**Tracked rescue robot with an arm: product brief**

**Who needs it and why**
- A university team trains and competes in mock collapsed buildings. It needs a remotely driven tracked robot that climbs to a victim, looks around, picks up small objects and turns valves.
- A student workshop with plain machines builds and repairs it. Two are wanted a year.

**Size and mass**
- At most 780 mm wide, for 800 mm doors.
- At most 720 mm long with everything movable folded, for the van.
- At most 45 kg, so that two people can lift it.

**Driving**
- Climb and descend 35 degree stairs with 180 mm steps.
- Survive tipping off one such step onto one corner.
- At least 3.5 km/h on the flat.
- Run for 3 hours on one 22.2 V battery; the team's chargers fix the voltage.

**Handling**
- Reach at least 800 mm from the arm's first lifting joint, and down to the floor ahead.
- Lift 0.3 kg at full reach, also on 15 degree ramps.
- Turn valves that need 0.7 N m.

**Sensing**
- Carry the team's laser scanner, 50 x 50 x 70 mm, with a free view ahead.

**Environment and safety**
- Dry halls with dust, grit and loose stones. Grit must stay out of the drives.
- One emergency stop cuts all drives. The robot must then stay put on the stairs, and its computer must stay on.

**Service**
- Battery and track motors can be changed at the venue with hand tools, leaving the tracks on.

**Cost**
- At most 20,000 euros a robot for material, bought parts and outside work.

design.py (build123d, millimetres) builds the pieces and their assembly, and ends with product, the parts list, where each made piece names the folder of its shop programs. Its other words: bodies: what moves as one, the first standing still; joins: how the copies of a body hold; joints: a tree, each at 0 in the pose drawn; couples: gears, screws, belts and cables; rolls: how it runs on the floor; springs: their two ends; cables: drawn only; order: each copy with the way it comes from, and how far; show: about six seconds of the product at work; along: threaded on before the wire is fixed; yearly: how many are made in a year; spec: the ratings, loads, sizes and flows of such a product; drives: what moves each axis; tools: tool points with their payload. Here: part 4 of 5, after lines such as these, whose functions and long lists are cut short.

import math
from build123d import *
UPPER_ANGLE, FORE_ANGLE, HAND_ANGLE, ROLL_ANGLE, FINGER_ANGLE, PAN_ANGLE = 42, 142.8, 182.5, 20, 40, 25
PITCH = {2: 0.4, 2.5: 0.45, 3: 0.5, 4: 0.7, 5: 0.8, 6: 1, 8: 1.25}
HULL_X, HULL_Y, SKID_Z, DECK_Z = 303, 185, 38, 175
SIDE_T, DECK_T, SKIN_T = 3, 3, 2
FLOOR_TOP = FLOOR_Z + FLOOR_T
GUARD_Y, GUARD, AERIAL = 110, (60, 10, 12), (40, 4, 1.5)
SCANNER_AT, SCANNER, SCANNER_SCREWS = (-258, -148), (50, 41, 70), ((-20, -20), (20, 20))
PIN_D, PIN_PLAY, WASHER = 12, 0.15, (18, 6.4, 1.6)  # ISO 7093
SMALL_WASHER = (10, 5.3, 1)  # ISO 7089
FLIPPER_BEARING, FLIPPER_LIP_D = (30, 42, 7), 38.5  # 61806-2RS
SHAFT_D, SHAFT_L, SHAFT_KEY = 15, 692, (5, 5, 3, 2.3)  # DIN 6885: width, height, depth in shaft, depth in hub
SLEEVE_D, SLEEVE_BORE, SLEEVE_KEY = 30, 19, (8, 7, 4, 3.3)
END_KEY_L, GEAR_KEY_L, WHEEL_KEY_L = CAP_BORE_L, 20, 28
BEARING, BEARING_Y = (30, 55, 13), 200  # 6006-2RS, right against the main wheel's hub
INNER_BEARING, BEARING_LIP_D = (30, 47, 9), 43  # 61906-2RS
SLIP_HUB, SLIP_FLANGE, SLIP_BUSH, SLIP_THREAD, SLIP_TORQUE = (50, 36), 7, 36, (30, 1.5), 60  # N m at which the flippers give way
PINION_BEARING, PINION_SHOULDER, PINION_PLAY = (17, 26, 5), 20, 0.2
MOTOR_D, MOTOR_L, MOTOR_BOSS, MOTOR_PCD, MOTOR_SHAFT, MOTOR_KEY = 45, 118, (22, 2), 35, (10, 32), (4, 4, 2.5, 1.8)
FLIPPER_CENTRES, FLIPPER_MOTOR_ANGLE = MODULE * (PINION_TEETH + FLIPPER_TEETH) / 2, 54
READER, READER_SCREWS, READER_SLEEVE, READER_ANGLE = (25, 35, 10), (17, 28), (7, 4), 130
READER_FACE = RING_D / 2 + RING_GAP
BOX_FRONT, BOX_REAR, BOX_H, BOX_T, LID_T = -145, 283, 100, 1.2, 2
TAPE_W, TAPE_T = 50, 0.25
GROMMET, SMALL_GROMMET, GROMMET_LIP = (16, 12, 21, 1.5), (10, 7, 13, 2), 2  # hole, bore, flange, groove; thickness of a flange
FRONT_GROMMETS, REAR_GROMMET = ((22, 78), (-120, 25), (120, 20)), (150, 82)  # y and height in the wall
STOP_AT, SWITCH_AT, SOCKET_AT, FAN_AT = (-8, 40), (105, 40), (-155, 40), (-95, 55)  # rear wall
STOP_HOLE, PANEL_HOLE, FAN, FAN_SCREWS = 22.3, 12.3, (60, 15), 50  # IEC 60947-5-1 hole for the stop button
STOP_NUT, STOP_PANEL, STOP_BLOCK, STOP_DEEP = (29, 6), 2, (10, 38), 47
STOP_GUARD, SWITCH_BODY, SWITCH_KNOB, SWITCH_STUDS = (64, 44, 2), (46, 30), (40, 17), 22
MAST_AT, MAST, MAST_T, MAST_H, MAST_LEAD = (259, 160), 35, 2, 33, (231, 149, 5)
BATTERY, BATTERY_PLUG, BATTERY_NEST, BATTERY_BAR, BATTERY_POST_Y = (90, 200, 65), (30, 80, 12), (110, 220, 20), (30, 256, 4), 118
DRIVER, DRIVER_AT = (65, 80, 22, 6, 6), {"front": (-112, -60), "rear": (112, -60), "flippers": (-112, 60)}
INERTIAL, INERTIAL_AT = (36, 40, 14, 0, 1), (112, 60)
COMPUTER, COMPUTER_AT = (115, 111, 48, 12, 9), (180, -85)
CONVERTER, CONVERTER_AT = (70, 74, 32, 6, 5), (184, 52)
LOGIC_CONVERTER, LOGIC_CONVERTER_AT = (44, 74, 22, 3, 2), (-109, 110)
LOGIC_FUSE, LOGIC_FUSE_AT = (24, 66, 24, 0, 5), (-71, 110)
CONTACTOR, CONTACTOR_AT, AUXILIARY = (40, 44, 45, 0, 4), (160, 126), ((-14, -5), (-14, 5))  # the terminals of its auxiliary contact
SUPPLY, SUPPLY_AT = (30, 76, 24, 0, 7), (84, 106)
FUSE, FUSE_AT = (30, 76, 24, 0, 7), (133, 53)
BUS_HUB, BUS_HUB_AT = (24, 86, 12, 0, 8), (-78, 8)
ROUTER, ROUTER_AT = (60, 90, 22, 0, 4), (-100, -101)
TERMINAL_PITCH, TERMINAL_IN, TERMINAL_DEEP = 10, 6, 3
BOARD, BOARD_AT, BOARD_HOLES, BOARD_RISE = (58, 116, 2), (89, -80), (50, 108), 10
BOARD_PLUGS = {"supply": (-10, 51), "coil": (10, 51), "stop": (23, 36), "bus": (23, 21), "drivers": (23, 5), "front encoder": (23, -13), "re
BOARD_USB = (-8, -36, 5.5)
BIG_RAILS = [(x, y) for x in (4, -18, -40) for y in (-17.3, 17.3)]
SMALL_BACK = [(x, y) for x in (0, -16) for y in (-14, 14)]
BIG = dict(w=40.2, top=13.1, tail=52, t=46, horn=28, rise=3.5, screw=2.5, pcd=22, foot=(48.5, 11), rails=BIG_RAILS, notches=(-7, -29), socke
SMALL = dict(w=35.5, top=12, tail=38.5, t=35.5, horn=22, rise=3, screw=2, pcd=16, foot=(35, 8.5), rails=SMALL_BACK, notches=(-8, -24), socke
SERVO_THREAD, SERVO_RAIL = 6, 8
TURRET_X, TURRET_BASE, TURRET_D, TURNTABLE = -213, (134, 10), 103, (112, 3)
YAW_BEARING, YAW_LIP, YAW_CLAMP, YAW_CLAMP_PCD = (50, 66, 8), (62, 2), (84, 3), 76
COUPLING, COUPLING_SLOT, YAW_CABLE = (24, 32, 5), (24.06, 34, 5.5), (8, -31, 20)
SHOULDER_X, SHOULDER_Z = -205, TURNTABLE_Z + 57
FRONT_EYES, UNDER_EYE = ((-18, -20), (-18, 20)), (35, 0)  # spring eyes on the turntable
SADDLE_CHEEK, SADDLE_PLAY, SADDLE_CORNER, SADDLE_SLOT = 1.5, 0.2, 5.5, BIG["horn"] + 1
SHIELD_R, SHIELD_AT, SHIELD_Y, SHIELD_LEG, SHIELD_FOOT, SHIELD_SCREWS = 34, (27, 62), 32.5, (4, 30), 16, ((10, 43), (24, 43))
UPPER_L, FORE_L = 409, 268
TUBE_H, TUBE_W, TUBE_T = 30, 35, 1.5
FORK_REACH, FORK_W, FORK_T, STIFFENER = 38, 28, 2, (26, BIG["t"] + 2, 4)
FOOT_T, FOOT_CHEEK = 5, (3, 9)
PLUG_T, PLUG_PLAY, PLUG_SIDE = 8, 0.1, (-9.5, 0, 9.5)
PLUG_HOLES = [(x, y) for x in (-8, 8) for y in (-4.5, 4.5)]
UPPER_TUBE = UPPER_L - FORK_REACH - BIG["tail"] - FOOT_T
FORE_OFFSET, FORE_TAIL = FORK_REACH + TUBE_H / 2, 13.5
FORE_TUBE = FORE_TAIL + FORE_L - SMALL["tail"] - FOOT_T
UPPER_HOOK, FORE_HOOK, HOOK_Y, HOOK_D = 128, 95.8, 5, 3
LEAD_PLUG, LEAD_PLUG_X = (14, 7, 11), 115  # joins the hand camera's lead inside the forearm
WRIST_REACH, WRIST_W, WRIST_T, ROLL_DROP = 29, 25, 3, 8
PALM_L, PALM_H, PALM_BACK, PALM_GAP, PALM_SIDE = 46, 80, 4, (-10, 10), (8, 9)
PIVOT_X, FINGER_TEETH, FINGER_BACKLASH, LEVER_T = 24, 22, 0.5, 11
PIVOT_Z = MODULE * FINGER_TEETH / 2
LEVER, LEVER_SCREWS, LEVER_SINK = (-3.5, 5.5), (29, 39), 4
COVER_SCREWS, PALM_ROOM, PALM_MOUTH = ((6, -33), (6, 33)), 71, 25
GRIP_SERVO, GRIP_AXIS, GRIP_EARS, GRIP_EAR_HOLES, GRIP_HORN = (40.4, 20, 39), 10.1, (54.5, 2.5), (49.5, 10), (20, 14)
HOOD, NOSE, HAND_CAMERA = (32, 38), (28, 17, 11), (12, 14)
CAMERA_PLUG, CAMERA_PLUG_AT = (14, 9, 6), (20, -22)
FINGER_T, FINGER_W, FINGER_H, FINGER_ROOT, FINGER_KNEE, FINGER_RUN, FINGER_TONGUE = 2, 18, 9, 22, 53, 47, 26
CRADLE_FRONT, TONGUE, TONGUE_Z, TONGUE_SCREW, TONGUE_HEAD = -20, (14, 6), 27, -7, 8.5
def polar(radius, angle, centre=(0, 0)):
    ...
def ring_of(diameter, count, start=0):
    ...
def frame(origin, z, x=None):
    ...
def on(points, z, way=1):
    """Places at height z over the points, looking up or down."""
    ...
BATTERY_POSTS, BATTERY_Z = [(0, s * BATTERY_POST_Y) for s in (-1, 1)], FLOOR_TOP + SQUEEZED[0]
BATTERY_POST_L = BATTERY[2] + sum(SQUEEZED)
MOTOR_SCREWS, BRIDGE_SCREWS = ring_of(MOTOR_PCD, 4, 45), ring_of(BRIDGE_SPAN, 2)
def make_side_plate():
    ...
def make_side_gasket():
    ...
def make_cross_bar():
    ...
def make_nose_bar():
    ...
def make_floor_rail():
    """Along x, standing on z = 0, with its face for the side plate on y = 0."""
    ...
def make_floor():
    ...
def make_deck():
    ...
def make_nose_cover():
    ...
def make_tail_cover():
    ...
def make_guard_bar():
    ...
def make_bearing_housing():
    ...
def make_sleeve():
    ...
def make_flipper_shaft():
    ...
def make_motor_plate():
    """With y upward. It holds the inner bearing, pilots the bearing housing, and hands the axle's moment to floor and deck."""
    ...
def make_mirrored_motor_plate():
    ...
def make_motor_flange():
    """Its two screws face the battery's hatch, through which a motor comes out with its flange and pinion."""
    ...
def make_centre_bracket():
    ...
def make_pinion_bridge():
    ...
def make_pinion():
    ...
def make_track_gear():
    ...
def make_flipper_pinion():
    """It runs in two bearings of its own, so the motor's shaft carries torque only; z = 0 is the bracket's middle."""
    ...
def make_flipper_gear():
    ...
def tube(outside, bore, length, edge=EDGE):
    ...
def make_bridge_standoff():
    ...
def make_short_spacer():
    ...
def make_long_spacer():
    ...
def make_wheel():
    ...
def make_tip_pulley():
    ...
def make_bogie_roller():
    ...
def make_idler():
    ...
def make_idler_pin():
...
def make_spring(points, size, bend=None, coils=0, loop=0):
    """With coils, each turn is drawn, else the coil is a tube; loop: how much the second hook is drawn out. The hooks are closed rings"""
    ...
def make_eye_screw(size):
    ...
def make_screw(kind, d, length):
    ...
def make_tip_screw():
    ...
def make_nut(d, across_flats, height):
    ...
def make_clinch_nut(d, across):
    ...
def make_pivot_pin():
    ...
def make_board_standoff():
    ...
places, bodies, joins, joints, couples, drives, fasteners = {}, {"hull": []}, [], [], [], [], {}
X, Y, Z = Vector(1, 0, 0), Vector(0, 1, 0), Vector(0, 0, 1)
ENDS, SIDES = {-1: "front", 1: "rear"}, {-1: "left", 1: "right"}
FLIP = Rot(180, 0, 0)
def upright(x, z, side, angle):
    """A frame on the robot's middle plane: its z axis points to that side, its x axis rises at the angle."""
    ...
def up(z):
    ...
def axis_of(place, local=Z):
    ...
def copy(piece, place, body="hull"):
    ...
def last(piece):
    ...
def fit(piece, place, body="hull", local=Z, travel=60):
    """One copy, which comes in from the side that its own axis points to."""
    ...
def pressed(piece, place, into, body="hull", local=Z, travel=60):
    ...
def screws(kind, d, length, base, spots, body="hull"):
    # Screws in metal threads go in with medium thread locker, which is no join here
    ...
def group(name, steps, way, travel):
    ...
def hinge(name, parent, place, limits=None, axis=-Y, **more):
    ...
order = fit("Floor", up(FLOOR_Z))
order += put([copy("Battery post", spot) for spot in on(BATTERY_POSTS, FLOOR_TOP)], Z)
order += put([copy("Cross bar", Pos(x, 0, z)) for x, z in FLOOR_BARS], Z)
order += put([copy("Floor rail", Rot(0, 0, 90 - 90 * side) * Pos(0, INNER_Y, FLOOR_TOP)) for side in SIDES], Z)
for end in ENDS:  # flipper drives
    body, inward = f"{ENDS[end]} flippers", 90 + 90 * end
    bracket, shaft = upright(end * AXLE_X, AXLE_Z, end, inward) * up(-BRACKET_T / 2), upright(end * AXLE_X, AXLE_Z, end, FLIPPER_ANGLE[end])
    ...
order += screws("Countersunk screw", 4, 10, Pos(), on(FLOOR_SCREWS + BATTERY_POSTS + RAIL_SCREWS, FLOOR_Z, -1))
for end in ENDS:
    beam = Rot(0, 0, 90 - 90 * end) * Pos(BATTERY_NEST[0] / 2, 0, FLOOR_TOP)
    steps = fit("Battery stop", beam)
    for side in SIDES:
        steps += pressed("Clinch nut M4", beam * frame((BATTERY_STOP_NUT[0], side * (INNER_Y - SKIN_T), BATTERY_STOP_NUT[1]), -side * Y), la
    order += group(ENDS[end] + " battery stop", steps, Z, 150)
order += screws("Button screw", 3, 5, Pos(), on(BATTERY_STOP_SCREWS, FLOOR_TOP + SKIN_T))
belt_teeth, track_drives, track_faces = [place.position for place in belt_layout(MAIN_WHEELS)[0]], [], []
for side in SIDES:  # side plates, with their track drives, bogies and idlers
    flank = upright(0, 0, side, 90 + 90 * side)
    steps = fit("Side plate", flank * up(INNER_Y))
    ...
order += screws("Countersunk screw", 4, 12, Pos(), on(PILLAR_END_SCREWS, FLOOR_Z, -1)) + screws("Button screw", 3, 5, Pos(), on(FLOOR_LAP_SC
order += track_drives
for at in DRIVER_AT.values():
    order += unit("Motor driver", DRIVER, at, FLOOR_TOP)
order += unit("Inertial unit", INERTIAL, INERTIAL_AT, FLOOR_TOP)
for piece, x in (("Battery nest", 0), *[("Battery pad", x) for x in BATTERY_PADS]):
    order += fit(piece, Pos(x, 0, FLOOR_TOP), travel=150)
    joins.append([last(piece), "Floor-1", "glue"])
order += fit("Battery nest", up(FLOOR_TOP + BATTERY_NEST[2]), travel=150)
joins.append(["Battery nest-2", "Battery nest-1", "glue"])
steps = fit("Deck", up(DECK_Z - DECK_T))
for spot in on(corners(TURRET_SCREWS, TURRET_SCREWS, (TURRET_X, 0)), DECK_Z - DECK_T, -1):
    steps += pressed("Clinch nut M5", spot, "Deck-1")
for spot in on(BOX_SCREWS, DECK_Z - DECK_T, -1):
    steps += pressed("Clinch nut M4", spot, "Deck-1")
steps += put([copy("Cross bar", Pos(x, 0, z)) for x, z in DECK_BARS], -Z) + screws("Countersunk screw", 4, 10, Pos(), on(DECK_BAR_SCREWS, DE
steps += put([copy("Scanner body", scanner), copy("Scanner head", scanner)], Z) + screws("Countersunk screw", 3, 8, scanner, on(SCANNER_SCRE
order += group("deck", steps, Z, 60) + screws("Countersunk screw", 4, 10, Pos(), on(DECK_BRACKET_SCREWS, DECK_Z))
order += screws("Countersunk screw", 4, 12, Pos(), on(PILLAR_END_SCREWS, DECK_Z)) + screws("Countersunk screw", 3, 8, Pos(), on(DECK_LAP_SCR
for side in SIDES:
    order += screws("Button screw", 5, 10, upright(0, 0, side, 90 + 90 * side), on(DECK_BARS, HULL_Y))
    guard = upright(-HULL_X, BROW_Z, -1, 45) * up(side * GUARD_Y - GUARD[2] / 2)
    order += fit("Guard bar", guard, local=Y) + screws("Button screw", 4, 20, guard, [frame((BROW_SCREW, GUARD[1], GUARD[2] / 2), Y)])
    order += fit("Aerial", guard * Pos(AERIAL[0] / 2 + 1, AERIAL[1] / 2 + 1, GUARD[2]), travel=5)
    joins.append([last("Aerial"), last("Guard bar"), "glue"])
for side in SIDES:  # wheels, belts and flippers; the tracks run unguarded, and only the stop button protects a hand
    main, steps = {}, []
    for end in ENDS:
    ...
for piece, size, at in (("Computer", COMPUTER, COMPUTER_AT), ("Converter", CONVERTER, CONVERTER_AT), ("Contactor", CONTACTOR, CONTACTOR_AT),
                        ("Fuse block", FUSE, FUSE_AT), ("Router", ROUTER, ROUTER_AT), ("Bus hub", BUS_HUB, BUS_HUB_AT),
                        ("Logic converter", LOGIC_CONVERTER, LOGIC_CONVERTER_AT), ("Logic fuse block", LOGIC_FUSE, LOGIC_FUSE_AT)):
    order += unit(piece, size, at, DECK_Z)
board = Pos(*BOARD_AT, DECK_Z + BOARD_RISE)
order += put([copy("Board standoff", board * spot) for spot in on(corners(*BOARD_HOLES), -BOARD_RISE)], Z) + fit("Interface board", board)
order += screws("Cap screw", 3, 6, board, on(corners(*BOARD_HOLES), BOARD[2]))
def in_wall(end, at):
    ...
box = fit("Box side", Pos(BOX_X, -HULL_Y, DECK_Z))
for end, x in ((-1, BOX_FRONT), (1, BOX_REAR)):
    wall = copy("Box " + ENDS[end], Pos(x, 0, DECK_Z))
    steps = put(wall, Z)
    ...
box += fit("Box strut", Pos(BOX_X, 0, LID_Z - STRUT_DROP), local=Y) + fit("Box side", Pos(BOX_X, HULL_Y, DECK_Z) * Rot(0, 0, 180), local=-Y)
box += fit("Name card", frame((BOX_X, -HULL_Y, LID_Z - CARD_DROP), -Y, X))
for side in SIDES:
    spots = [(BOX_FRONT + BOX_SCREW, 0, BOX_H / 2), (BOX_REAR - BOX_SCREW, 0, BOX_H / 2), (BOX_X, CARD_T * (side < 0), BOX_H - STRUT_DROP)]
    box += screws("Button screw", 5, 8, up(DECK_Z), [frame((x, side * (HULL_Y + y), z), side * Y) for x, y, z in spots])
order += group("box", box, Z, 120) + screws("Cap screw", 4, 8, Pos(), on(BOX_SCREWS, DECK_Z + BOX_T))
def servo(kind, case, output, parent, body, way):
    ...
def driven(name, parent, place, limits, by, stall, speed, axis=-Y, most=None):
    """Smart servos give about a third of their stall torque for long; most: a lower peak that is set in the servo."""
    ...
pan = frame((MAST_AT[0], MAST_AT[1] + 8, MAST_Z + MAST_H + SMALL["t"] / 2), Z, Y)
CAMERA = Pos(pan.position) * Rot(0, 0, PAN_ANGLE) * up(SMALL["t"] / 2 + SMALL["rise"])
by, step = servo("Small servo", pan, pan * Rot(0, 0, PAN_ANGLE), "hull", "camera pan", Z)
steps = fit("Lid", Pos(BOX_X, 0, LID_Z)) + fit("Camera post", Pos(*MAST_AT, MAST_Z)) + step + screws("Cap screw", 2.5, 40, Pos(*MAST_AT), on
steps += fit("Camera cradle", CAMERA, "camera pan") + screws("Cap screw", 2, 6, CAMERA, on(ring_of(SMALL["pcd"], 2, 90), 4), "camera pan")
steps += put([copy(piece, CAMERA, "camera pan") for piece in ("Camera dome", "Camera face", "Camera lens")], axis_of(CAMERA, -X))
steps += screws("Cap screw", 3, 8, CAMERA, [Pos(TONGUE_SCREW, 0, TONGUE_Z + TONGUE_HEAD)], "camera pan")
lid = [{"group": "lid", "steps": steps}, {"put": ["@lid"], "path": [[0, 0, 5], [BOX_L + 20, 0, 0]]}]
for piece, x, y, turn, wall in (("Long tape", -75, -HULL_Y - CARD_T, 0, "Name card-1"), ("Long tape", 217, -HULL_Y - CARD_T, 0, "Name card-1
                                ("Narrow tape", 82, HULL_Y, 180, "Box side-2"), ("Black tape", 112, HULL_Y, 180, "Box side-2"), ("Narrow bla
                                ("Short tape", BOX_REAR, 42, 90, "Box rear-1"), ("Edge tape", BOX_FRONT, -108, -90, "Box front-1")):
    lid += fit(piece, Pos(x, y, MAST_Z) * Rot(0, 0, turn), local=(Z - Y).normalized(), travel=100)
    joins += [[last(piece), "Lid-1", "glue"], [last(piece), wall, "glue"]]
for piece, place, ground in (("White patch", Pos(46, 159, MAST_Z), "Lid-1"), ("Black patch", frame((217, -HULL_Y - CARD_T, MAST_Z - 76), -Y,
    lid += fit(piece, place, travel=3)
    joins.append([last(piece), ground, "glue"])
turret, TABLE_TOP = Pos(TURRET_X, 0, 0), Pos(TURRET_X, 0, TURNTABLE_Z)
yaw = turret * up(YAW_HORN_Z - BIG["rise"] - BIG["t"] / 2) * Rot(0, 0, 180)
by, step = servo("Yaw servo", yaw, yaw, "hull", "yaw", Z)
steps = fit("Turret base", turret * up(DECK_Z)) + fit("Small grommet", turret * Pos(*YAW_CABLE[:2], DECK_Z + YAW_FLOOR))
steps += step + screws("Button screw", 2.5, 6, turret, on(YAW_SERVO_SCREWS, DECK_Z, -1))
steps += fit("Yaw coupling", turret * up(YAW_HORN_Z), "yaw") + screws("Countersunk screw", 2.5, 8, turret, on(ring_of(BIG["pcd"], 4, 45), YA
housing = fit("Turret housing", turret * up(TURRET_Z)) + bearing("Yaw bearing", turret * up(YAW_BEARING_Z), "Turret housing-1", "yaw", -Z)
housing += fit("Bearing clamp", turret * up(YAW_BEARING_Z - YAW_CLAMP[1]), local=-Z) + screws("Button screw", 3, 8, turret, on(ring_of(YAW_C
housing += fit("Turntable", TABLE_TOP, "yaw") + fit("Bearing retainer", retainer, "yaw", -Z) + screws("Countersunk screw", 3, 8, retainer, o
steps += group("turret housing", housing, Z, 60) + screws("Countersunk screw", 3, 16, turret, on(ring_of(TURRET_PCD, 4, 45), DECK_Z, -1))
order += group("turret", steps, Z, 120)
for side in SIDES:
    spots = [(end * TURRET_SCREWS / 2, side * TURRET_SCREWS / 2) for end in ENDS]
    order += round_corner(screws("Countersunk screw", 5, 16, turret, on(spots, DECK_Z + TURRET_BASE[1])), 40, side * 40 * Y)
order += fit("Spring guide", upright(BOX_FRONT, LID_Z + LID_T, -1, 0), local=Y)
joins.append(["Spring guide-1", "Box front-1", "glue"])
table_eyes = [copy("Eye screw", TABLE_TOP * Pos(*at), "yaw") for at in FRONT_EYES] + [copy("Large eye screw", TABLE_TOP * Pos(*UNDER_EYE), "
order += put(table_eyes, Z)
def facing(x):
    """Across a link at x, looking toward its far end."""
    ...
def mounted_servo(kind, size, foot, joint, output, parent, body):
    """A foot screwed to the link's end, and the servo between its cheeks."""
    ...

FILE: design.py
def side_screws(link, points, body):
    return screws("Button screw", 2.5, 6, link, on(points, TUBE_W / 2) + on(points, -TUBE_W / 2, -1), body)


def mounted_fork(fork, body):
    web = fork * frame((FORK_REACH - FORK_T, 0, 0), -X, Y)
    return fit("Fork", fork, body, -X) + fit("Fork stiffener", web, body) + screws("Button screw", 3, 12, web, on(PLUG_HOLES, STIFFENER[2]), body)


def centre_screw(servo, fork, body):
    return screws("Button screw", 3, 5, fork, [up(servo["t"] / 2 + servo["rise"])], body)


def horn_screws(fork, body):
    face, near = BIG["t"] / 2 + BIG["rise"] + FORK_T, [polar(BIG["pcd"] / 2, angle) for angle in range(-90, 91, 45)]
    return screws("Button screw", 2.5, 5, fork, on(near, face) + on(ring_of(BIG["pcd"], 4), -face, -1), body) + centre_screw(BIG, fork, body)


# Arm
UPPER = upright(SHOULDER_X, SHOULDER_Z, -1, UPPER_ANGLE)
ELBOW = UPPER * Pos(UPPER_L, 0, 0)
FORE = ELBOW * Rot(0, 0, ELBOW_TURN)
WRIST = FORE * Pos(FORE_L, -FORE_OFFSET, 0)
WRIST_FORK = WRIST * Rot(0, 0, HAND_ANGLE - FORE_ANGLE)
HAND = WRIST_FORK * frame((WRIST_REACH + SMALL["t"] + SMALL["rise"], ROLL_DROP, 0), -Y, X) * Rot(-ROLL_ANGLE, 0, 0)
ELBOW_FORK, UPPER_GIRDER, FORE_GIRDER = FORE * Rot(0, 0, -90), UPPER * Pos(FORK_REACH, 0, 0), FORE * Pos(-FORE_TAIL, -FORE_OFFSET, 0)

shoulder_servo = upright(SHOULDER_X, SHOULDER_Z, -1, 90)
by, steps = mounted_servo("Large servo", BIG, "Servo foot", shoulder_servo, UPPER, "yaw", "shoulder")
driven("shoulder", "yaw", UPPER, [2 - UPPER_ANGLE, 180 - UPPER_ANGLE], by, 8.4, 30)  # the arm parks just over the lid, 2 degrees short of level
order += steps + fit("Spring saddle", shoulder_servo, "yaw", X) + screws("Button screw", 2.5, 6, shoulder_servo, on(BIG_RAILS[:2], -BIG["t"] / 2 - SADDLE_CHEEK, -1), "yaw")
steps = fit("Upper arm", UPPER_GIRDER, "shoulder") + fit("Girder plug", UPPER_GIRDER * facing(0), "shoulder", -Z) + fit("Girder plug", UPPER_GIRDER * facing(UPPER_TUBE - PLUG_T), "shoulder")
steps += side_screws(UPPER_GIRDER, UPPER_SCREWS, "shoulder") + mounted_fork(UPPER, "shoulder")
by, step = mounted_servo("Large servo", BIG, "Servo foot", ELBOW, ELBOW_FORK, "shoulder", "elbow")
driven("elbow", "shoulder", ELBOW, [10 - ELBOW_TURN, 180 - ELBOW_TURN], by, 8.4, 45)
steps += step + fit("Eye screw", ELBOW * frame((-BIG["tail"] - FOOT_T / 2, -BIG["w"] / 2, 0), -Y, X), "shoulder")
steps += screws("Button screw", 2.5, 5, ELBOW, on(BIG_RAILS, BIG["t"] / 2) + on(BIG_RAILS, -BIG["t"] / 2, -1), "shoulder")
order += group("upper arm", steps, axis_of(UPPER, X), 80) + horn_screws(UPPER, "shoulder")
order += fit("Cable shield", TABLE_TOP * Pos(0, SHIELD_Y, 0), "yaw", travel=120) + screws("Button screw", 3, 5, TABLE_TOP, on(SHIELD_SCREWS, SKIN_T), "yaw")

steps = fit("Forearm", FORE_GIRDER, "elbow") + fit("Girder plug", ELBOW_FORK * facing(FORK_REACH + TUBE_T), "elbow", -X) + fit("Girder plug", FORE_GIRDER * facing(FORE_TUBE - PLUG_T), "elbow")
steps += side_screws(FORE_GIRDER, FORE_ROOT_SCREWS + FORE_END_SCREWS, "elbow") + mounted_fork(ELBOW_FORK, "elbow")
lead_plug = FORE_GIRDER * frame((LEAD_PLUG_X, TUBE_T - TUBE_H / 2, (LEAD_PLUG[1] - TUBE_W) / 2 + TUBE_T), Y, X)
steps += [{"put": [copy("Lead plug", lead_plug, "elbow")], "path": [list(axis_of(FORE_GIRDER, Y) * 8), list(axis_of(FORE_GIRDER, -Z) * 40)]}]
joins.append(["Lead plug-1", "Forearm-1", "glue"])
by, step = mounted_servo("Wrist servo", SMALL, "Wrist foot", WRIST, WRIST_FORK, "elbow", "wrist")
driven("wrist", "elbow", WRIST, [FORE_ANGLE - HAND_ANGLE - 90, FORE_ANGLE - HAND_ANGLE + 90], by, 4.1, 90)
order += group("forearm", steps + step, axis_of(ELBOW_FORK, X), 80) + horn_screws(ELBOW_FORK, "elbow")

ROLL = WRIST_FORK * frame((WRIST_REACH + SMALL["t"] / 2, ROLL_DROP, 0), X, Y)
by, step = servo("Small servo", ROLL, HAND * facing(-SMALL["t"] / 2 - SMALL["rise"]), "wrist", "wrist roll", axis_of(ROLL))
driven("wrist roll", "wrist", HAND, [ROLL_ANGLE - 150, ROLL_ANGLE + 150], by, 2.5, 90, axis_of(HAND, X))
steps = fit("Wrist fork", WRIST_FORK, "wrist") + step + screws("Button screw", 2.5, 8, ROLL, on(SMALL_BACK, -SMALL["t"] / 2 - WRIST_T - 1, -1), "wrist")
face = SMALL["t"] / 2 + SMALL["rise"] + WRIST_T
order += group("wrist", steps, axis_of(WRIST_FORK, X), 60) + screws("Cap screw", 2, 5, WRIST_FORK, on(ring_of(SMALL["pcd"], 4), face) + on(ring_of(SMALL["pcd"], 4), -face, -1), "wrist")
order += centre_screw(SMALL, WRIST_FORK, "wrist")

# Hand
FAR = axis_of(HAND, -Y)
LEVERS = {s: HAND * frame((PIVOT_X, 0, s * PIVOT_Z), -s * Y, Vector(polar(1, FINGER_ANGLE)[0], 0, s * polar(1, FINGER_ANGLE)[1])) for s in (1, -1)}


def finger(piece, lever, body):
    steps = fit(piece, lever, body) + fit("Finger", lever, body, Y) + screws("Tapping screw", 2.9, 9.5, lever, [frame((x, LEVER[1] + FINGER_T, 0), Y) for x in LEVER_SCREWS], body)
    steps += screws("Button screw", 3, 8, lever, [TOE_PLACE], body) + fit("Finger pad", lever * KNEE, body, X)
    joins.append([last("Finger pad"), last("Finger"), "glue"])
    return group(body, steps, FAR if body == "grip" else -FAR, 60)


order += fit("Palm", HAND, "wrist roll", X) + screws("Cap screw", 2, 6, HAND * facing(0), on(ring_of(SMALL["pcd"], 4, 45), PALM_BACK), "wrist roll")
grip = HAND * frame((PIVOT_X, EAR_Y, PIVOT_Z), Y, Z)
by, step = servo("Grip servo", grip, LEVERS[1] * FLIP * up(EAR_Y), "wrist roll", "grip", -FAR)
driven("grip", "wrist roll", LEVERS[1], [-21, 12], by, 5, 60, FAR, most=2.5)  # the pads meet at -17, and press 7.7 N at rated torque
order += step + screws("Tapping screw", 2.9, 9.5, HAND, across(GRIP_SCREWS, EAR_Y + GRIP_EARS[1]), "wrist roll")
order += finger("Drive lever", LEVERS[1], "grip") + screws("Cap screw", 2.5, 10, LEVERS[1], on(ring_of(GRIP_HORN[1], 4), LEVER_T / 2 - LEVER_SINK), "grip")
steps = fit("Palm cover", HAND, "wrist roll") + pressed("Pivot pin", LEVERS[-1] * up(PIVOT_PIN_Y), "Palm cover-1", "wrist roll")
steps += fit("Hand camera", HAND * facing(PALM_L - 0.5), "wrist roll")
steps += finger("Idle lever", LEVERS[-1], "idle finger")
order += group("palm cover", steps, FAR, 60) + screws("Tapping screw", 2.9, 16, HAND, across(COVER_SCREWS, COVER_Y, -1), "wrist roll")
order += fit("Camera plug", HAND * across([CAMERA_PLUG_AT], COVER_Y, -1)[0], "wrist roll")
joins += [["Hand camera-1", "Palm cover-1", "glue"], ["Camera plug-1", "Palm cover-1", "glue"]]
hinge("idle finger", "wrist roll", LEVERS[-1], [-12, 21], FAR)
couples.append({"follows": "idle finger", "drive": "grip", "ratio": -1, "between": ["Idle lever-1", "Drive lever-1"]})

# Springs. They bend round the saddle and the elbow's servo as the joints turn, and are listed hook to hook
# At their longest on those ways:  front, 254 with the arm parked:  41 N, 610 MPa in the coil (33% of the wire's strength), 550 in the hook;
#   under, 287 reaching ahead: 162 N, 815 MPa (40%), 630 in the hook;  elbow, 255 folded shut: 36 N, 680 MPa (35%), 480 in the hook.
# They help the shoulder with 2.3 N m behind and 4.5 ahead. The empty arm leaves it 2.7 N m at most in any pose, within its rating of 2.8.
# With 0.3 kg at full reach it is 3.1 level ahead, 4.3 at 135 to 150 degrees and 5.3 behind: within stall, for short holds only.
# The servos have no brakes, so without power the arm sinks against its springs and gears.
springs, SHOULDER = [], upright(SHOULDER_X, SHOULDER_Z, -1, 0)


def hooked(piece, place, points, first, second):
    """first, second: the body and the copy that each hook hangs in."""
    name = copy(piece, place, first[0])
    springs.append({"copy": name, "from": [first[0], list((place * Pos(*points[0])).position)], "to": [second[0], list((place * Pos(*points[-1])).position)]})
    return [{"put": [name], "in_place": "opened"}]


for (_, y), eye in zip(FRONT_EYES, table_eyes):
    toe_in = math.degrees(math.atan2(y - math.copysign(HOOK_Y, y), FRONT_SPRING[-1][0] - FRONT_SPRING[0][0]))
    place = SHOULDER * Pos(*FRONT_SPRING[0], -y) * Rot(0, -toe_in, 0) * Pos(-FRONT_SPRING[0][0], -FRONT_SPRING[0][1])
    order += hooked("Front spring", place, FRONT_SPRING, ("yaw", eye), ("shoulder", "Upper arm-1"))
order += hooked("Under spring", SHOULDER, UNDER_SPRING, ("yaw", table_eyes[2]), ("shoulder", "Upper arm-1"))
order += hooked("Elbow spring", ELBOW, ELBOW_SPRING, ("shoulder", last("Eye screw")), ("elbow", "Forearm-1"))

# The battery goes in last, through the deck's hatch
order += fit("Battery", up(BATTERY_Z), travel=260)
bar = up(FLOOR_TOP + BATTERY_POST_L)
order += group("battery bar", fit("Battery bar", bar) + fit("Battery pad", bar * FLIP), Z, 200) + screws("Cap screw", 4, 12, bar, on(BATTERY_POSTS, BATTERY_BAR[2]))
joins.append([last("Battery pad"), "Battery bar-1", "glue"])
order += lid

# Cables


def way(*path, radius):
    """Points and directions along a cable: it leaves and enters places along their z axes, and is rounded at the corners between.
    A body's name holds for all that follows it."""
    body, stops = "hull", []
    for item in path:
        if isinstance(item, str):
            body = item
        else:
            stops.append((body, item))
    for end, inward in ((0, 1), (-1, -1)):
        body, place = stops[end]
        lead_in = max((Vector(stops[end + inward][1]) - place.position).dot(axis_of(place)), radius / 2)
        ends = [(body, place.position), (body, place.position + axis_of(place) * lead_in)][::inward]
        stops = ends + stops[1:] if end == 0 else stops[:-1] + ends
    stops = [(body, Vector(p)) for k, (body, p) in enumerate(stops) if k == 0 or (Vector(p) - Vector(stops[k - 1][1])).length > 0.5]
    runs = [b[1] - a[1] for a, b in zip(stops, stops[1:])]
    wants = [0, *[radius * math.tan(math.radians(a.get_angle(b)) / 2) for a, b in zip(runs, runs[1:])], 0]
    share = [min(1, run.length / max(a + b, 1e-6)) for run, a, b in zip(runs, wants, wants[1:])]
    points = [(*stops[0], runs[0].normalized())]
    for k, (body, corner) in enumerate(stops[1:], 1):
        cut = wants[k] * min(share[k - 1:k + 1])
        for run, s in zip(runs[k - 1:k + 1], (-1, 1)):
            point = corner + run.normalized() * (s * cut)
            if (point - points[-1][1]).length > 1:
                points.append((body, point, run.normalized()))
    return points


def listed(d, colour, points):
    return [{"d": d, "finish": colour + " plastic", "through": [[body, list(point), list(heading)] for body, point, heading in points]}]


def lead(d, colour, *path, radius=None):
    return listed(d, colour, way(*path, radius=radius or 4 * d))


def twisted(d, colours, *path, radius, lay=70):
    """Wires twisted about one way, one turn to the lay."""
    corners, middle = way(*path, radius=radius), []
    for (body, a, heading), (_, b, after) in zip(corners, corners[1:]):
        steps = math.ceil((b - a).length / (lay / 4)) if heading.get_angle(after) < 1 else 1
        middle += [(body, a + (b - a) * (k / steps), heading) for k in range(steps)]
    middle.append(corners[-1])
    wires = []
    for k, colour in enumerate(colours):
        points, angle, side, before = [], 360 * k / len(colours), Y, middle[0][1]
        for body, point, heading in middle:
            side = (side - heading * side.dot(heading)).normalized()
            angle, before = angle + min(360 * (point - before).length / lay, 90), point
            u, v = polar(0.75 * d, angle)
            points.append((body, point + side * u + heading.cross(side) * v, heading))
        wires += listed(d, colour, points)
    return wires


def terminals(size, at, z=DECK_Z):
    return on([(at[0] + size[0] / 2 - TERMINAL_IN, at[1] + TERMINAL_PITCH * (k - (size[4] - 1) / 2)) for k in range(size[4])], z + size[2] - TERMINAL_DEEP)


def socket(servo, joint, side, shift=0):
    return joint * frame((shift - servo["tail"] / 2, side * (servo["w"] / 2 - 4), servo["socket"]), side * Y)


def along(place, *points):
    return [(place * Pos(*point)).position for point in points]


def through(wall, at, angle=0, radius=0, reach=18):
    """Two points, inside and outside a grommet."""
    return along(in_wall(wall, polar(radius, angle, at)), (0, 0, -reach), (0, 0, reach))


supply, fuse = terminals(SUPPLY, SUPPLY_AT), terminals(FUSE, FUSE_AT)
hub, computer, router = terminals(BUS_HUB, BUS_HUB_AT), terminals(COMPUTER, COMPUTER_AT), terminals(ROUTER, ROUTER_AT)
logic_supply, logic, arm_supply = terminals(LOGIC_CONVERTER, LOGIC_CONVERTER_AT), terminals(LOGIC_FUSE, LOGIC_FUSE_AT), terminals(CONVERTER, CONVERTER_AT)
contactor, auxiliary = terminals(CONTACTOR, CONTACTOR_AT), [Pos(*CONTACTOR_AT) * spot for spot in on(AUXILIARY, DECK_Z + CONTACTOR[2] - TERMINAL_DEEP)]
driver = {name: terminals(DRIVER, at, FLOOR_TOP) for name, at in DRIVER_AT.items()}
plug = {name: board * Pos(*at, BOARD[2]) for name, at in BOARD_PLUGS.items()}
battery = on([(BATTERY_PLUG[0], BATTERY_PLUG[1] + s * 5.5) for s in SIDES], BATTERY_Z + BATTERY[2] + BATTERY_PLUG[2])
switch = [in_wall(1, SWITCH_AT) * spot for spot in on(ring_of(SWITCH_STUDS, 2, 180), -BOX_T - SWITCH_BODY[1], -1)]
stop, brake_stop = [[places["Stop button"][0] * frame((block * STOP_BLOCK[0] / 2, s * (STOP_BLOCK[1] / 2 - 6), 8 - STOP_DEEP), s * Y) for s in SIDES] for block in (1, -1)]
track_motor = [place * frame((MOTOR_D / 2 - 4, 0, 6 - MOTOR_L), X) for place in track_faces]
flipper_motor = [place * Rot(0, 0, 90 - FLIPPER_MOTOR_ANGLE) * frame((MOTOR_D / 2 - 1.5, 0, 8 - MOTOR_L), X) for place in places["Flipper motor"]]
reader = [place * frame((READER_FACE + READER[0] + READER_SLEEVE[1], 0, READER[2] / 2), X) for place in places["Encoder reader"]]
fan = [in_wall(1, FAN_AT) * frame((FAN[0] / 2, y, -BOX_T - FAN[1] / 2), X) for y in (10, 14)]
lamp = [place * up(-20) * FLIP for place in places["Nose lamp"]]
aerial = [place * frame((AERIAL[0] / 2, 0, AERIAL[2] / 2), X) for place in places["Aerial"]]
camera_plug = {s: places["Camera plug"][0] * frame((s * CAMERA_PLUG[0] / 2, 0, CAMERA_PLUG[2] / 2), s * X, Y) for s in (-1, 1)}
lead_ends = {s: lead_plug * frame((s * LEAD_PLUG[0] / 2, 0, LEAD_PLUG[2] / 2), s * X, Y) for s in (-1, 1)}


def wave(start, half, count, rise):
    """Slack that lies in a girder, for the next joint to draw on: the corners along and across."""
    return [(start + half * (k + share), rise * (-1) ** k) for k in range(count) for share in (0.25, 0.75)]


def loom(angle, last):
    """The way of one cable of the arm's loom: out of the box, through a slack loop behind the shoulder, in at a side window and up the upper arm."""
    v, w = polar(3.2, angle)
    loop = [(BOX_FRONT - 20 + v, 74 + w, 250), (BOX_FRONT - 4 + v, 76 + w, 296 + w)]
    laid = [(x, *polar(3.2, angle + 15 * k, (0, z))) for k, (x, z) in enumerate(wave(62, 32, 6, 8))]
    return [*through(-1, FRONT_GROMMETS[0], 90 - 0.8 * angle, 4, 20 - v), *loop, "shoulder", *along(UPPER_GIRDER, (30 - w, v, -44), (52 - w / 2, v, w - 12), *laid, (last, -v, -w))]


# Rails, and what hangs on them:
#   Battery, 22.2 V, 116 A with every drive stalled, in 16 mm2 leads: battery - supply block's 125 A fuse - main switch - contactor - fuse block.
#   Drive rail, 22.2 V behind the contactor: three dual drivers, 2 x 25 A, each on a 40 A fuse and a 2 x 4 mm2 silicone lead. The front driver runs
#     the two front track motors, the rear driver the rear ones; the third runs both flipper motors. Each motor takes 2.75 A, 16 A at peak.
#     Encoder and brake cores lie in the motors' cables.
#   Brakes, 0.2 A each, on the drivers' brake outputs: front right and rear left track motor, and both flipper motors. These outputs have a supply
#     of their own, apart from the bridges: fuse block's 2 A way - contactor's auxiliary contact - stop button's second contact - rear, front and
#     flipper driver. Either contact lets the springs close all four brakes, however high motors that are driven downhill hold the drive rail.
#   Arm rail, 12 V 30 A, 25 A with all servos stalled, from a converter on the fuse block's 20 A branch: bus hub, with a 6 A fuse for each lead -
#     yaw, shoulder, elbow, wrist and roll, grip and camera pan servos. Each servo has its own driver and encoder, and is addressed over RS-485
#     from the interface board.
#   Logic rail, 12 V, 4.5 A in use, from a 10 A converter that is fed between main switch and contactor, through the supply block's 10 A way:
#     logic fuse block - computer (5 A, 2 x 0.75 mm2), interface board (2 A) and router (1 A, both 2 x 0.34 mm2), fan (1 A, 0.5 mm2).
#   5 V: the interface board's regulator feeds its controller and both flipper encoders; the computer's USB ports feed scanner,
#     inertial unit, nose lamps, hand camera and rear camera.
#   Stop: the button's first contact and the interface board's transistor lie in series with the contactor's coil, so either cuts all drives and sets the brakes.
#   Charging: the socket in the rear wall, through the supply block's 5 A way, ahead of the main switch.
# All leads keep clear of the battery's way out. Those of several cores are drawn as one, without their plugs and ties
cables = [
    *lead(8, "red", battery[0], (62, 75, 226), supply[0]),
    *lead(8, "black", battery[1], (62, 86, 226), supply[1]),
    *lead(8, "black", supply[2], (115, 80, 226), fuse[4]),
    *lead(8, "red", supply[3], (150, 94, 232), (200, 94, 215), switch[0]),
    *lead(8, "red", contactor[3], (199, 180, 250), (232, 168, 227), (216, 116, 215), switch[1]),
    *lead(8, "red", contactor[1], (158, 97, 256), fuse[5]),
    *lead(3, "red", contactor[2], (130, 122, 236), supply[4]),
    *lead(8.5, "grey", fuse[0], (89, 20, 225), (82, 4, 179), (71, -9, 117), (102, -18, 93), driver["rear"][5]),
    *lead(8.5, "grey", fuse[1], (103, 30, 222), (77, 28, 209), (65, 19, 146), (61, -122, 143), (-60, -138, 131), (-64, -66, 88), driver["front"][5]),
    *lead(8.5, "grey", fuse[2], (94, 43, 227), (76, 39, 189), (76, 50, 140), (70, 146, 143), (-35, 132, 102), driver["flippers"][5]),
    *lead(6, "grey", fuse[3], (175, 62, 226), arm_supply[4]),
    *lead(5, "grey", supply[5], (53, 120, 213), (-17, 132, 223), (-65, 136, 232), logic_supply[1]),
    *lead(4, "grey", logic_supply[0], (-79, 97, 214), logic[0]),
    *lead(2, "red", fuse[6], (140, 84, 243), (143, 112, 246), auxiliary[0]),
    *lead(2, "red", auxiliary[1], (188, 116, 266), (226, 24, 262), brake_stop[1]),
    *lead(2, "red", brake_stop[0], (245, -26, 186), (244, -44, 165), (176, -72, 165), (146, -82, 100), driver["rear"][1]),
    *lead(2, "red", driver["rear"][1] * Pos(-2.5, 0), (96, -98, 92), (48, -110, 96), (-49, -110, 96), driver["front"][1]),
    *lead(2, "red", driver["front"][1] * Pos(2.5, 0), (-72, -56, 76), (-72, 24, 76), driver["flippers"][1]),
    *lead(4, "grey", supply[6], (115, 96, 252), (127, 0, 252), (252, -113, 237), in_wall(1, SOCKET_AT) * up(-12) * FLIP),
    *lead(5.5, "black", driver["front"][0], (-112, -72, 86), (-123, -63, 86), track_motor[0]),
    *lead(5.5, "black", driver["front"][4], (-110, -28, 83), (-152, 2, 84), track_motor[2]),
    *lead(5.5, "black", driver["rear"][0], (149, -61, 113), (153, -51, 110), track_motor[1]),
    *lead(5.5, "black", driver["rear"][4], (145, -25, 85), (153, 5, 86), track_motor[3]),
    *lead(5, "black", driver["flippers"][4], (-86, 75, 74), (-150, 100, 109), flipper_motor[0]),
    *lead(5, "black", driver["flippers"][0], (-48, -112, 108), (56, -146, 104), (142, -131, 109), flipper_motor[1]),
    *lead(3, "blue", plug["drivers"], (82, -82, 199), (53, -84, 187), (53, -84, 170), (120, -71, 78), driver["rear"][2]),
    *lead(3, "blue", driver["rear"][3], (116, -52, 80), (66, -103, 90), (-60, -104, 90), driver["front"][2]),
    *lead(3, "blue", driver["front"][3], (-95, 8, 80), driver["flippers"][2]),
    *lead(4.5, "black", plug["front encoder"], (5, -123, 203), (-50, -110, 179), (-49, -108, 152), (-265, -11, 161), reader[0]),
    *lead(4.5, "black", plug["rear encoder"], (262, -65, 234), (248, -66, 184), (267, -32, 151), reader[1]),
    *lead(2, "yellow", plug["stop"] * Pos(0, -1.3), (166, -26, 243), stop[1]),
    *lead(2, "yellow", plug["stop"] * Pos(0, 1.3), (122, -28, 194), (198, -12, 190), stop[0]),
    *lead(3, "yellow", plug["coil"], (156, 25, 260), contactor[0]),
    *lead(3, "grey", logic[1], (-25, 108, 216), (59, 103, 202), plug["supply"]),
    *lead(4, "grey", logic[2], (-44, 119, 224), (19, 126, 246), computer[8]),
    *lead(3, "grey", logic[3], (-84, 57, 216), router[3]),
    *lead(1.5, "red", logic[4] * Pos(0, -1.5), (-37, 119, 210), (62, 100, 228), (250, -57, 246), fan[0]),
    *lead(6, "grey", arm_supply[0], (68, -109, 228), (-50, -109, 203), hub[0]),
    *lead(3, "blue", plug["bus"], (47, -105, 202), (-47, -116, 208), hub[1]),
    *lead(4, "white", router[1], (-59, -107, 210), (64, -114, 235), computer[0]),
    *lead(1.5, "white", router[0], (-108, -116, 208), *through(-1, FRONT_GROMMETS[1], 0, 3, 10), (-235, -85, 181), (-263, -119, 202), aerial[1]),
    *lead(1.5, "white", router[2], (-136, -40, 211), (-137, 100, 200), *through(-1, FRONT_GROMMETS[2], reach=7), (-234, 103, 178), (-264, 87, 184), aerial[0]),
    *lead(3, "black", board * frame(BOARD_USB, -Y), (132, -128, 234), (184, -122, 239), computer[1]),

    *lead(3, "black", computer[5], (216, -36, 232), (244, 17, 190), (232, 28, 163), (150, 86, 121), terminals(INERTIAL, INERTIAL_AT, FLOOR_TOP)[0]),
    *lead(3.5, "black", computer[3], (82, -118, 242), (-33, -130, 199), (-33, -130, 182), (-101, -114, 141), lamp[0]),
    *lead(3.5, "black", computer[4], (202, -43, 252), (231, 107, 253), (238, 120, 154), (-140, 146, 146), (-182, 130, 164), (-230, 120, 164), (-250, 102, 138), lamp[1]),
    *lead(3, "black", computer[2], (103, -125, 231), (-12, -133, 219), (-95, -122, 204), *through(-1, FRONT_GROMMETS[1]), Pos(*SCANNER_AT, DECK_Z) * frame((SCANNER[0] / 2, 14, 12), X)),
    *lead(3, "black", hub[2], (-46, -92, 202), (-52, -116, 176), (-52, -123, 163), (-141, -55, 159), (TURRET_X + YAW_CABLE[0], YAW_CABLE[1], 150), (TURRET_X + YAW_CABLE[0], YAW_CABLE[1], 200), (-196, -33, 223), (-187, -35, 200), socket(BIG, yaw, 1)),
    *lead(3, "black", hub[7], (-49, 106, 210), (52, 145, 241), (*MAST_LEAD[:2], 256), socket(SMALL, pan, 1)),
    *lead(3, "black", hub[3], (-96, 6, 235), *through(-1, FRONT_GROMMETS[0], 162, 4, 16), (-177, 40, 228), (-146, 38, 269), (-158, 21, 283), "yaw", socket(BIG, places["Large servo case"][0], -1)),
    *lead(3, "blue", hub[4], (-72, 13, 197), *loom(0, 276), *along(ELBOW, (-76, -21, -2), (-50, -40, -12)), socket(BIG, ELBOW, -1), radius=16),
    *lead(3, "white", hub[5], (-83, 21, 235), *loom(90, 268), *along(ELBOW, (-82, -24, -4), (-44, -32, -10), (22, -28, -11)), "elbow", *along(FORE_GIRDER, (-18, 2, -10), (2, -2, -9), (60, 3, -9), (128, 6, -4.5), (190, 4, -4.5)),
          *along(WRIST, (-58, 24, -3), (-40, 36, -2), (-22, 34, 0)), socket(SMALL, WRIST, 1, -3), radius=16),
    *twisted(1.4, ("orange", "#5a3c96", "yellow", "brown"), hub[6], (-132, 21, 215), *loom(180, 272), *along(ELBOW, (-80, -24, 4), (-42, -42, 12), (-4, -46, 12), (32, -38, 11)), "elbow", *along(FORE_GIRDER, (-22, 6, 9)),
             *along(FORE_GIRDER, (2, -5, 9), *[(x, -y, 9) for x, y in wave(12, 22, 8, 9)], (198, 2, 5), (216, 20, 4), (238, 41, 8)), "wrist roll", *along(HAND, (-38, 40, -37), (24, 43, -40)), grip * frame((GRIP_AXIS - GRIP_SERVO[0], 0, 24), -X), radius=24),
    *lead(3, "black", computer[7], (63, -105, 248), (-88, -110, 239), (-131, -13, 250), *loom(270, 272), *along(ELBOW, (-76, -22, -5), (-44, -34, -14), (24, -30, -15)), "elbow", *along(FORE_GIRDER, (-21, -1, -13), (2, -8, -12)),
          lead_ends[-1], radius=30),
    *lead(3, "black", "elbow", lead_ends[1], *along(FORE_GIRDER, (144, -8, -12), (188, -2, -1), (217, 20, 0), (203, 118, -5), (218, 166, -5), (256, 160, -5), (272, 108, -5)), "wrist roll", *along(HAND, (-21, 4, -54), (-14, -21, -22)), camera_plug[-1], radius=30),
    *[wire for colour, (u, v), reach in zip(("red", "orange", "yellow", "brown"), ring_of(1.8, 4, 45), (69, 67, 65, 63))
      for wire in lead(1, colour, "wrist roll", camera_plug[1] * Pos(2 * u, v), *along(HAND, (36, 2 * v - 24, reach - 122), (reach - 10, 2 * v - 24, reach - 114), (reach + 2, 2 * v - 24, -10), (reach - 8, 2 * v - 24, reach - 44), (reach - 22, 2 * v - 32, reach - 48)),
                       HAND * frame((PALM_L + 2 + u, -HAND_CAMERA[0] / 2, v), -Y), radius=14)],
    *lead(3, "black", "elbow", socket(SMALL, WRIST, 1, 3), *along(WRIST, (-8, 56, -10)), "wrist", *along(ROLL, (22, -34, -10)), socket(SMALL, ROLL, -1), radius=12),
    *lead(3, "black", computer[6], (236, -52, 240), (254, -26, 241), *through(1, REAR_GROMMET), (331, 164, 280), (329, 174, 338), "camera pan", *along(CAMERA, (42, 0, TONGUE_Z + TONGUE[1] / 2)),
          CAMERA * frame((TONGUE_SCREW + 5, 0, TONGUE_Z + TONGUE[1] / 2), X), radius=30),
    *lead(1.5, "black", logic[4] * Pos(0, 1.5), (-41, 118, 217), (67, 100, 244), (261, -59, 249), fan[1]),
]


def copies(piece, shape=None):
    shape = shape or make_screw(*fasteners[piece])
    return [place * shape for place in places[piece]]


if __name__ == "__main__":
    assembly = Compound(children=[
        *copies("Floor", make_floor()),  # Floor
        *copies("Battery post", make_battery_post()),  # Battery post
        *copies("Cross bar", make_cross_bar()),  # Cross bar
        *copies("Floor rail", make_floor_rail()),  # Floor rail
        *copies("Centre bracket", make_centre_bracket()),  # Centre bracket
        *copies("Bush", make_bush()),  # Bush
        *copies("Flipper motor", make_flipper_motor()),  # Flipper motor
        *copies("Flipper motor shaft", make_motor_shaft()),  # Flipper motor shaft
        *copies("Pinion bearing outer ring", outer_ring(PINION_BEARING)),  # Pinion bearing outer ring
        *copies("Pinion bearing inner ring", inner_ring(PINION_BEARING)),  # Pinion bearing inner ring
        *copies("Flipper pinion", make_flipper_pinion()),  # Flipper pinion
        *copies("Pinion", make_pinion()),  # Pinion
        *copies("Flipper shaft", make_flipper_shaft()),  # Flipper shaft
        *copies("Shaft key", make_key(SHAFT_KEY, SLIP_HUB[1], Rectangle)),  # Shaft key
        *copies("Flipper gear", make_flipper_gear()),  # Flipper gear
        *copies("Slip hub", make_slip_hub()),  # Slip hub
        *copies("Slip hub nut", make_slip_hub_nut()),  # Slip hub nut
        *copies("Bridge standoff", make_bridge_standoff()),  # Bridge standoff
        *copies("Pinion bridge", make_pinion_bridge()),  # Pinion bridge
        *copies("Encoder ring", make_encoder_ring()),  # Encoder ring
        *copies("Encoder reader", make_encoder_reader()),  # Encoder reader
        *copies("Side plate", make_side_plate()),  # Side plate
        *copies("Side gasket", make_side_gasket()),  # Side gasket
        *copies("Clinch nut M5", make_clinch_nut(5, 8.7)),  # Clinch nut M5
        *copies("Bearing housing", make_bearing_housing()),  # Bearing housing
        *copies("Wheel bearing outer ring", outer_ring(BEARING)),  # Wheel bearing outer ring
        *copies("Wheel bearing inner ring", inner_ring(BEARING)),  # Wheel bearing inner ring
        *copies("Shaft seal", make_shaft_seal()),  # Shaft seal
        *copies("Sleeve", make_sleeve()),  # Sleeve
        *copies("Gear key", make_key(SLEEVE_KEY, GEAR_KEY_L)),  # Gear key
        *copies("Track gear", make_track_gear()),  # Track gear
        *copies("Motor plate", make_motor_plate()),  # Motor plate
        *copies("Mirrored motor plate", make_mirrored_motor_plate()),  # Mirrored motor plate
        *copies("Inner wheel bearing outer ring", outer_ring(INNER_BEARING)),  # Inner wheel bearing outer ring
        *copies("Inner wheel bearing inner ring", inner_ring(INNER_BEARING)),  # Inner wheel bearing inner ring
        *copies("Motor flange", make_motor_flange()),  # Motor flange
        *copies("Track motor", make_track_motor()),  # Track motor
        *copies("Track motor shaft", make_motor_shaft()),  # Track motor shaft
        *copies("Braked track motor", make_braked_track_motor()),  # Braked track motor
        *copies("Braked track motor shaft", make_motor_shaft()),  # Braked track motor shaft
        *copies("Circlip", make_circlip()),  # Circlip
        *copies("Inner bogie bar", make_inner_bogie_bar()),  # Inner bogie bar
        *copies("Bogie post", make_bogie_post()),  # Bogie post
        *copies("Roller pin", make_roller_pin()),  # Roller pin
        *copies("Bogie roller", make_bogie_roller()),  # Bogie roller
        *copies("Outer bogie bar", make_outer_bogie_bar()),  # Outer bogie bar
        *copies("Idler arm", make_idler_arm()),  # Idler arm
        *copies("Idler pin", make_idler_pin()),  # Idler pin
        *copies("Idler", make_idler()),  # Idler
        *copies("Large washer", tube(*WASHER, 0)),  # Large washer
        *copies("Washer", tube(*SMALL_WASHER, 0)),  # Washer
        *copies("Motor driver", cased_unit(DRIVER)),  # Motor driver
        *copies("Inertial unit", cased_unit(INERTIAL)),  # Inertial unit
        *copies("Battery nest", make_battery_nest()),  # Battery nest
        *copies("Battery pad", make_battery_pad()),  # Battery pad
        *copies("Battery stop", make_battery_stop()),  # Battery stop
        *copies("Nose bar", make_nose_bar()),  # Nose bar
        *copies("Nose cover", make_nose_cover()),  # Nose cover
        *copies("Nose lamp", make_nose_lamp()),  # Nose lamp
        *copies("Tail cover", make_tail_cover()),  # Tail cover
        *copies("Deck", make_deck()),  # Deck
        *copies("Clinch nut M4", make_clinch_nut(4, 7.9)),  # Clinch nut M4
        *copies("Scanner body", make_scanner_body()),  # Scanner body
        *copies("Scanner head", make_scanner_head()),  # Scanner head
        *copies("Guard bar", make_guard_bar()),  # Guard bar
        *copies("Aerial", make_slab(*AERIAL)),  # Aerial
        *copies("Wheel key", make_key(SLEEVE_KEY, WHEEL_KEY_L)),  # Wheel key
        *copies("Wheel", make_wheel()),  # Wheel
        *copies("Main belt", make_main_belt()),  # Main belt
        *copies("Short spacer", make_short_spacer()),  # Short spacer
        *copies("Inner flipper plate", make_inner_flipper_plate()),  # Inner flipper plate
        *copies("Bearing holder", make_bearing_holder()),  # Bearing holder
        *copies("Flipper bearing outer ring", outer_ring(FLIPPER_BEARING)),  # Flipper bearing outer ring
        *copies("Flipper bearing inner ring", inner_ring(FLIPPER_BEARING)),  # Flipper bearing inner ring
        *copies("Flipper post", make_flipper_post()),  # Flipper post
        *copies("Tip pin", make_tip_pin()),  # Tip pin
        *copies("Tip screw", make_tip_screw()),  # Tip screw
        *copies("Long spacer", make_long_spacer()),  # Long spacer
        *copies("Tip pulley", make_tip_pulley()),  # Tip pulley
        *copies("Flipper belt", make_flipper_belt()),  # Flipper belt
        *copies("End key", make_key(SHAFT_KEY, END_KEY_L, Rectangle)),  # End key
        *copies("Outer flipper plate", make_outer_flipper_plate()),  # Outer flipper plate
        *copies("Hub cap", make_hub_cap()),  # Hub cap
        *copies("Computer", cased_unit(COMPUTER)),  # Computer
        *copies("Converter", cased_unit(CONVERTER)),  # Converter
        *copies("Logic converter", cased_unit(LOGIC_CONVERTER)),  # Logic converter
        *copies("Logic fuse block", cased_unit(LOGIC_FUSE)),  # Logic fuse block
        *copies("Contactor", make_contactor()),  # Contactor
        *copies("Supply block", cased_unit(SUPPLY)),  # Supply block
        *copies("Fuse block", cased_unit(FUSE)),  # Fuse block
        *copies("Router", cased_unit(ROUTER)),  # Router
        *copies("Bus hub", cased_unit(BUS_HUB)),  # Bus hub
        *copies("Board standoff", make_board_standoff()),  # Board standoff
        *copies("Interface board", make_interface_board()),  # Interface board
        *copies("Box side", make_box_side()),  # Box side
        *copies("Box front", make_box_front()),  # Box front
        *copies("Grommet", make_grommet(GROMMET)),  # Grommet
        *copies("Inlet filter", make_inlet_filter()),  # Inlet filter
        *copies("Spring guide", make_spring_guide()),  # Spring guide
        *copies("Box rear", make_box_rear()),  # Box rear
        *copies("Stop button guard", make_stop_button_guard()),  # Stop button guard
        *copies("Stop button", make_stop_button()),  # Stop button
        *copies("Stop button head", make_stop_button_head()),  # Stop button head
        *copies("Stop button nut", make_stop_button_nut()),  # Stop button nut
        *copies("Stop button contacts", make_stop_button_contacts()),  # Stop button contacts
        *copies("Main switch", make_main_switch()),  # Main switch
        *copies("Main switch knob", make_main_switch_knob()),  # Main switch knob
        *copies("Panel nut", make_nut(12, 15, 3)),  # Panel nut
        *copies("Charge socket", make_charge_socket()),  # Charge socket
        *copies("Fan", make_fan()),  # Fan
        *copies("Outlet filter", make_outlet_filter()),  # Outlet filter
        *copies("Box strut", make_box_strut()),  # Box strut
        *copies("Name card", make_name_card()),  # Name card
        *copies("Small servo case", servo_case(SMALL)),  # Small servo case
        *copies("Small servo horn", servo_output(SMALL, False)),  # Small servo horn
        *copies("Lid", make_lid()),  # Lid
        *copies("Camera post", make_camera_post()),  # Camera post
        *copies("Camera cradle", make_camera_cradle()),  # Camera cradle
        *copies("Camera dome", make_camera_dome()),  # Camera dome
        *copies("Camera face", make_camera_face()),  # Camera face
        *copies("Camera lens", make_camera_lens()),  # Camera lens
        *copies("Long tape", make_tape(80, 60)),  # Long tape
        *copies("Short tape", make_tape(45, 30)),  # Short tape
        *copies("Narrow tape", make_tape(45, 30, 10)),  # Narrow tape
        *copies("Black tape", make_tape(45, 30)),  # Black tape
        *copies("Narrow black tape", make_tape(53, 30, 30)),  # Narrow black tape
        *copies("Edge tape", make_tape(6, 9, 148)),  # Edge tape
        *copies("White patch", make_slab(36, 25, TAPE_T)),  # White patch
        *copies("Black patch", make_slab(32, 30, TAPE_T)),  # Black patch
        *copies("Turret base", make_turret_base()),  # Turret base
        *copies("Small grommet", make_grommet(SMALL_GROMMET)),  # Small grommet
        *copies("Yaw servo case", servo_case(BIG)),  # Yaw servo case
        *copies("Yaw servo horn", servo_output(BIG, False)),  # Yaw servo horn
        *copies("Yaw coupling", make_yaw_coupling()),  # Yaw coupling
        *copies("Turret housing", make_turret_housing()),  # Turret housing
        *copies("Yaw bearing outer ring", outer_ring(YAW_BEARING)),  # Yaw bearing outer ring
        *copies("Yaw bearing inner ring", inner_ring(YAW_BEARING)),  # Yaw bearing inner ring
        *copies("Bearing clamp", make_bearing_clamp()),  # Bearing clamp
        *copies("Turntable", make_turntable()),  # Turntable
        *copies("Bearing retainer", make_bearing_retainer()),  # Bearing retainer
        *copies("Eye screw", make_eye_screw(SMALL_EYE)),  # Eye screw
        *copies("Large eye screw", make_eye_screw(LARGE_EYE)),  # Large eye screw
        *copies("Servo foot", make_servo_foot()),  # Servo foot
        *copies("Large servo case", servo_case(BIG)),  # Large servo case
        *copies("Large servo horn", servo_output(BIG, True)),  # Large servo horn
        *copies("Spring saddle", make_spring_saddle()),  # Spring saddle
        *copies("Upper arm", make_upper_arm()),  # Upper arm
        *copies("Girder plug", make_girder_plug()),  # Girder plug
        *copies("Fork", make_fork()),  # Fork
        *copies("Fork stiffener", make_fork_stiffener()),  # Fork stiffener
        *copies("Cable shield", make_cable_shield()),  # Cable shield
        *copies("Forearm", make_forearm()),  # Forearm
        *copies("Lead plug", make_slab(*LEAD_PLUG)),  # Lead plug
        *copies("Wrist foot", make_wrist_foot()),  # Wrist foot
        *copies("Wrist servo case", servo_case(SMALL)),  # Wrist servo case
        *copies("Wrist servo horn", servo_output(SMALL, True)),  # Wrist servo horn
        *copies("Wrist fork", make_wrist_fork()),  # Wrist fork
        *copies("Palm", make_palm()),  # Palm
        *copies("Grip servo case", make_grip_servo()),  # Grip servo case
        *copies("Grip servo horn", make_grip_horn()),  # Grip servo horn
        *copies("Drive lever", make_drive_lever()),  # Drive lever
        *copies("Finger", make_finger()),  # Finger
        *copies("Finger pad", make_finger_pad()),  # Finger pad
        *copies("Palm cover", make_palm_cover()),  # Palm cover
        *copies("Pivot pin", make_pivot_pin()),  # Pivot pin
        *copies("Hand camera", make_hand_camera()),  # Hand camera
        *copies("Camera plug", make_slab(*CAMERA_PLUG)),  # Camera plug
        *copies("Idle lever", make_idle_lever()),  # Idle lever
        *copies("Front spring", make_spring(FRONT_SPRING, FRONT_COIL, FRONT_BEND, 96)),  # Front spring
        *copies("Under spring", make_spring(UNDER_SPRING, UNDER_COIL, loop=UNDER_LOOP)),  # Under spring
        *copies("Elbow spring", make_spring(ELBOW_SPRING, ELBOW_COIL, 8)),  # Elbow spring
        *copies("Battery", make_battery()),  # Battery
        *copies("Battery bar", make_battery_bar()),  # Battery bar
        *copies("Button screw M2.5x5"),  # Button screw M2.5x5
        *copies("Button screw M2.5x6"),  # Button screw M2.5x6
        *copies("Button screw M2.5x8"),  # Button screw M2.5x8
        *copies("Button screw M3x12"),  # Button screw M3x12
        *copies("Button screw M3x5"),  # Button screw M3x5
        *copies("Button screw M3x8"),  # Button screw M3x8
        *copies("Button screw M4x10"),  # Button screw M4x10
        *copies("Button screw M4x16"),  # Button screw M4x16
        *copies("Button screw M4x20"),  # Button screw M4x20
        *copies("Button screw M5x10"),  # Button screw M5x10
        *copies("Button screw M5x8"),  # Button screw M5x8
        *copies("Cap screw M2.5x10"),  # Cap screw M2.5x10
        *copies("Cap screw M2.5x40"),  # Cap screw M2.5x40
        *copies("Cap screw M2x5"),  # Cap screw M2x5
        *copies("Cap screw M2x6"),  # Cap screw M2x6
        *copies("Cap screw M3x12"),  # Cap screw M3x12
        *copies("Cap screw M3x6"),  # Cap screw M3x6
        *copies("Cap screw M3x8"),  # Cap screw M3x8
        *copies("Cap screw M4x12"),  # Cap screw M4x12
        *copies("Cap screw M4x20"),  # Cap screw M4x20
        *copies("Cap screw M4x8"),  # Cap screw M4x8

        *copies("Cap screw M5x10"),  # Cap screw M5x10
        *copies("Cap screw M5x12"),  # Cap screw M5x12
        *copies("Cap screw M5x20"),  # Cap screw M5x20
        *copies("Cap screw M5x40"),  # Cap screw M5x40
        *copies("Countersunk screw M2.5x8"),  # Countersunk screw M2.5x8
        *copies("Countersunk screw M3x10"),  # Countersunk screw M3x10
        *copies("Countersunk screw M3x16"),  # Countersunk screw M3x16
        *copies("Countersunk screw M3x8"),  # Countersunk screw M3x8
        *copies("Countersunk screw M4x10"),  # Countersunk screw M4x10
        *copies("Countersunk screw M4x12"),  # Countersunk screw M4x12
        *copies("Countersunk screw M4x16"),  # Countersunk screw M4x16
        *copies("Countersunk screw M5x16"),  # Countersunk screw M5x16
        *copies("Countersunk screw M6x16"),  # Countersunk screw M6x16
        *copies("Hexagon bolt M6x12"),  # Hexagon bolt M6x12
        *copies("Set screw M4x5"),  # Set screw M4x5
        *copies("Tapping screw 2.9x16"),  # Tapping screw 2.9x16
        *copies("Tapping screw 2.9x9.5"),  # Tapping screw 2.9x9.5
    ])


def made(piece, material, finish, **more):
    return {piece: {"folder": piece.lower().replace(" ", "_"), "material": material, "finish": finish, **more}}


def bought(pieces, name, material, finish, grams, **more):
    return {pieces: {"bought": name, "material": material, "finish": finish, "grams": grams, **more}}


def threads(d, depth, spots, male=False, pitch=None):
    return [{"male": male, "d": d, "pitch": pitch or PITCH[d], "from": list(spot.position), "to": list((spot * up(-depth)).position)} for spot in spots]


def smart_servo(piece, name, size, idler, grams):
    return (bought(piece + " case", name, "PA6-GF30", "black plastic", grams - 8, threads=threads(2.5, SERVO_THREAD, servo_holes(size)))
            | bought(piece + " horn", name, "aluminium 6061-T6", "aluminium", 8,
                     threads=threads(size["screw"], size["rise"] - 0.2, horn_holes(size, idler)) + threads(3, SERVO_THREAD, [up(size["t"] / 2 + size["rise"])])))


def gearmotor_unit(piece, name, grams):
    return bought(piece, name, "steel", "zinc steel", grams - 30, threads=threads(4, 9, on(MOTOR_SCREWS, 0))) | bought(piece + " shaft", name, "steel", "bright steel", 30)


PLATE, SHEET, ACETAL = "aluminium 6061-T6", "aluminium 5052-H32", "acetal (POM)"
BLACK, GREY, BRIGHT, WHITE = "#1d1e1c anodised", "#3a3835 anodised", "aluminium", "#ecebe6 plastic"
SLIP_HUB_NAME = f"friction torque limiter 50 x 36, bore 15 with keyway, bush 36, disc springs, set to {SLIP_TORQUE} N m"
STANDARDS = {"Cap screw": "ISO4762 M", "Button screw": "ISO7380 M", "Countersunk screw": "ISO10642 M", "Set screw": "ISO4026 M", "Hexagon bolt": "ISO4017 M", "Tapping screw": "TAPPING "}
pieces = {}
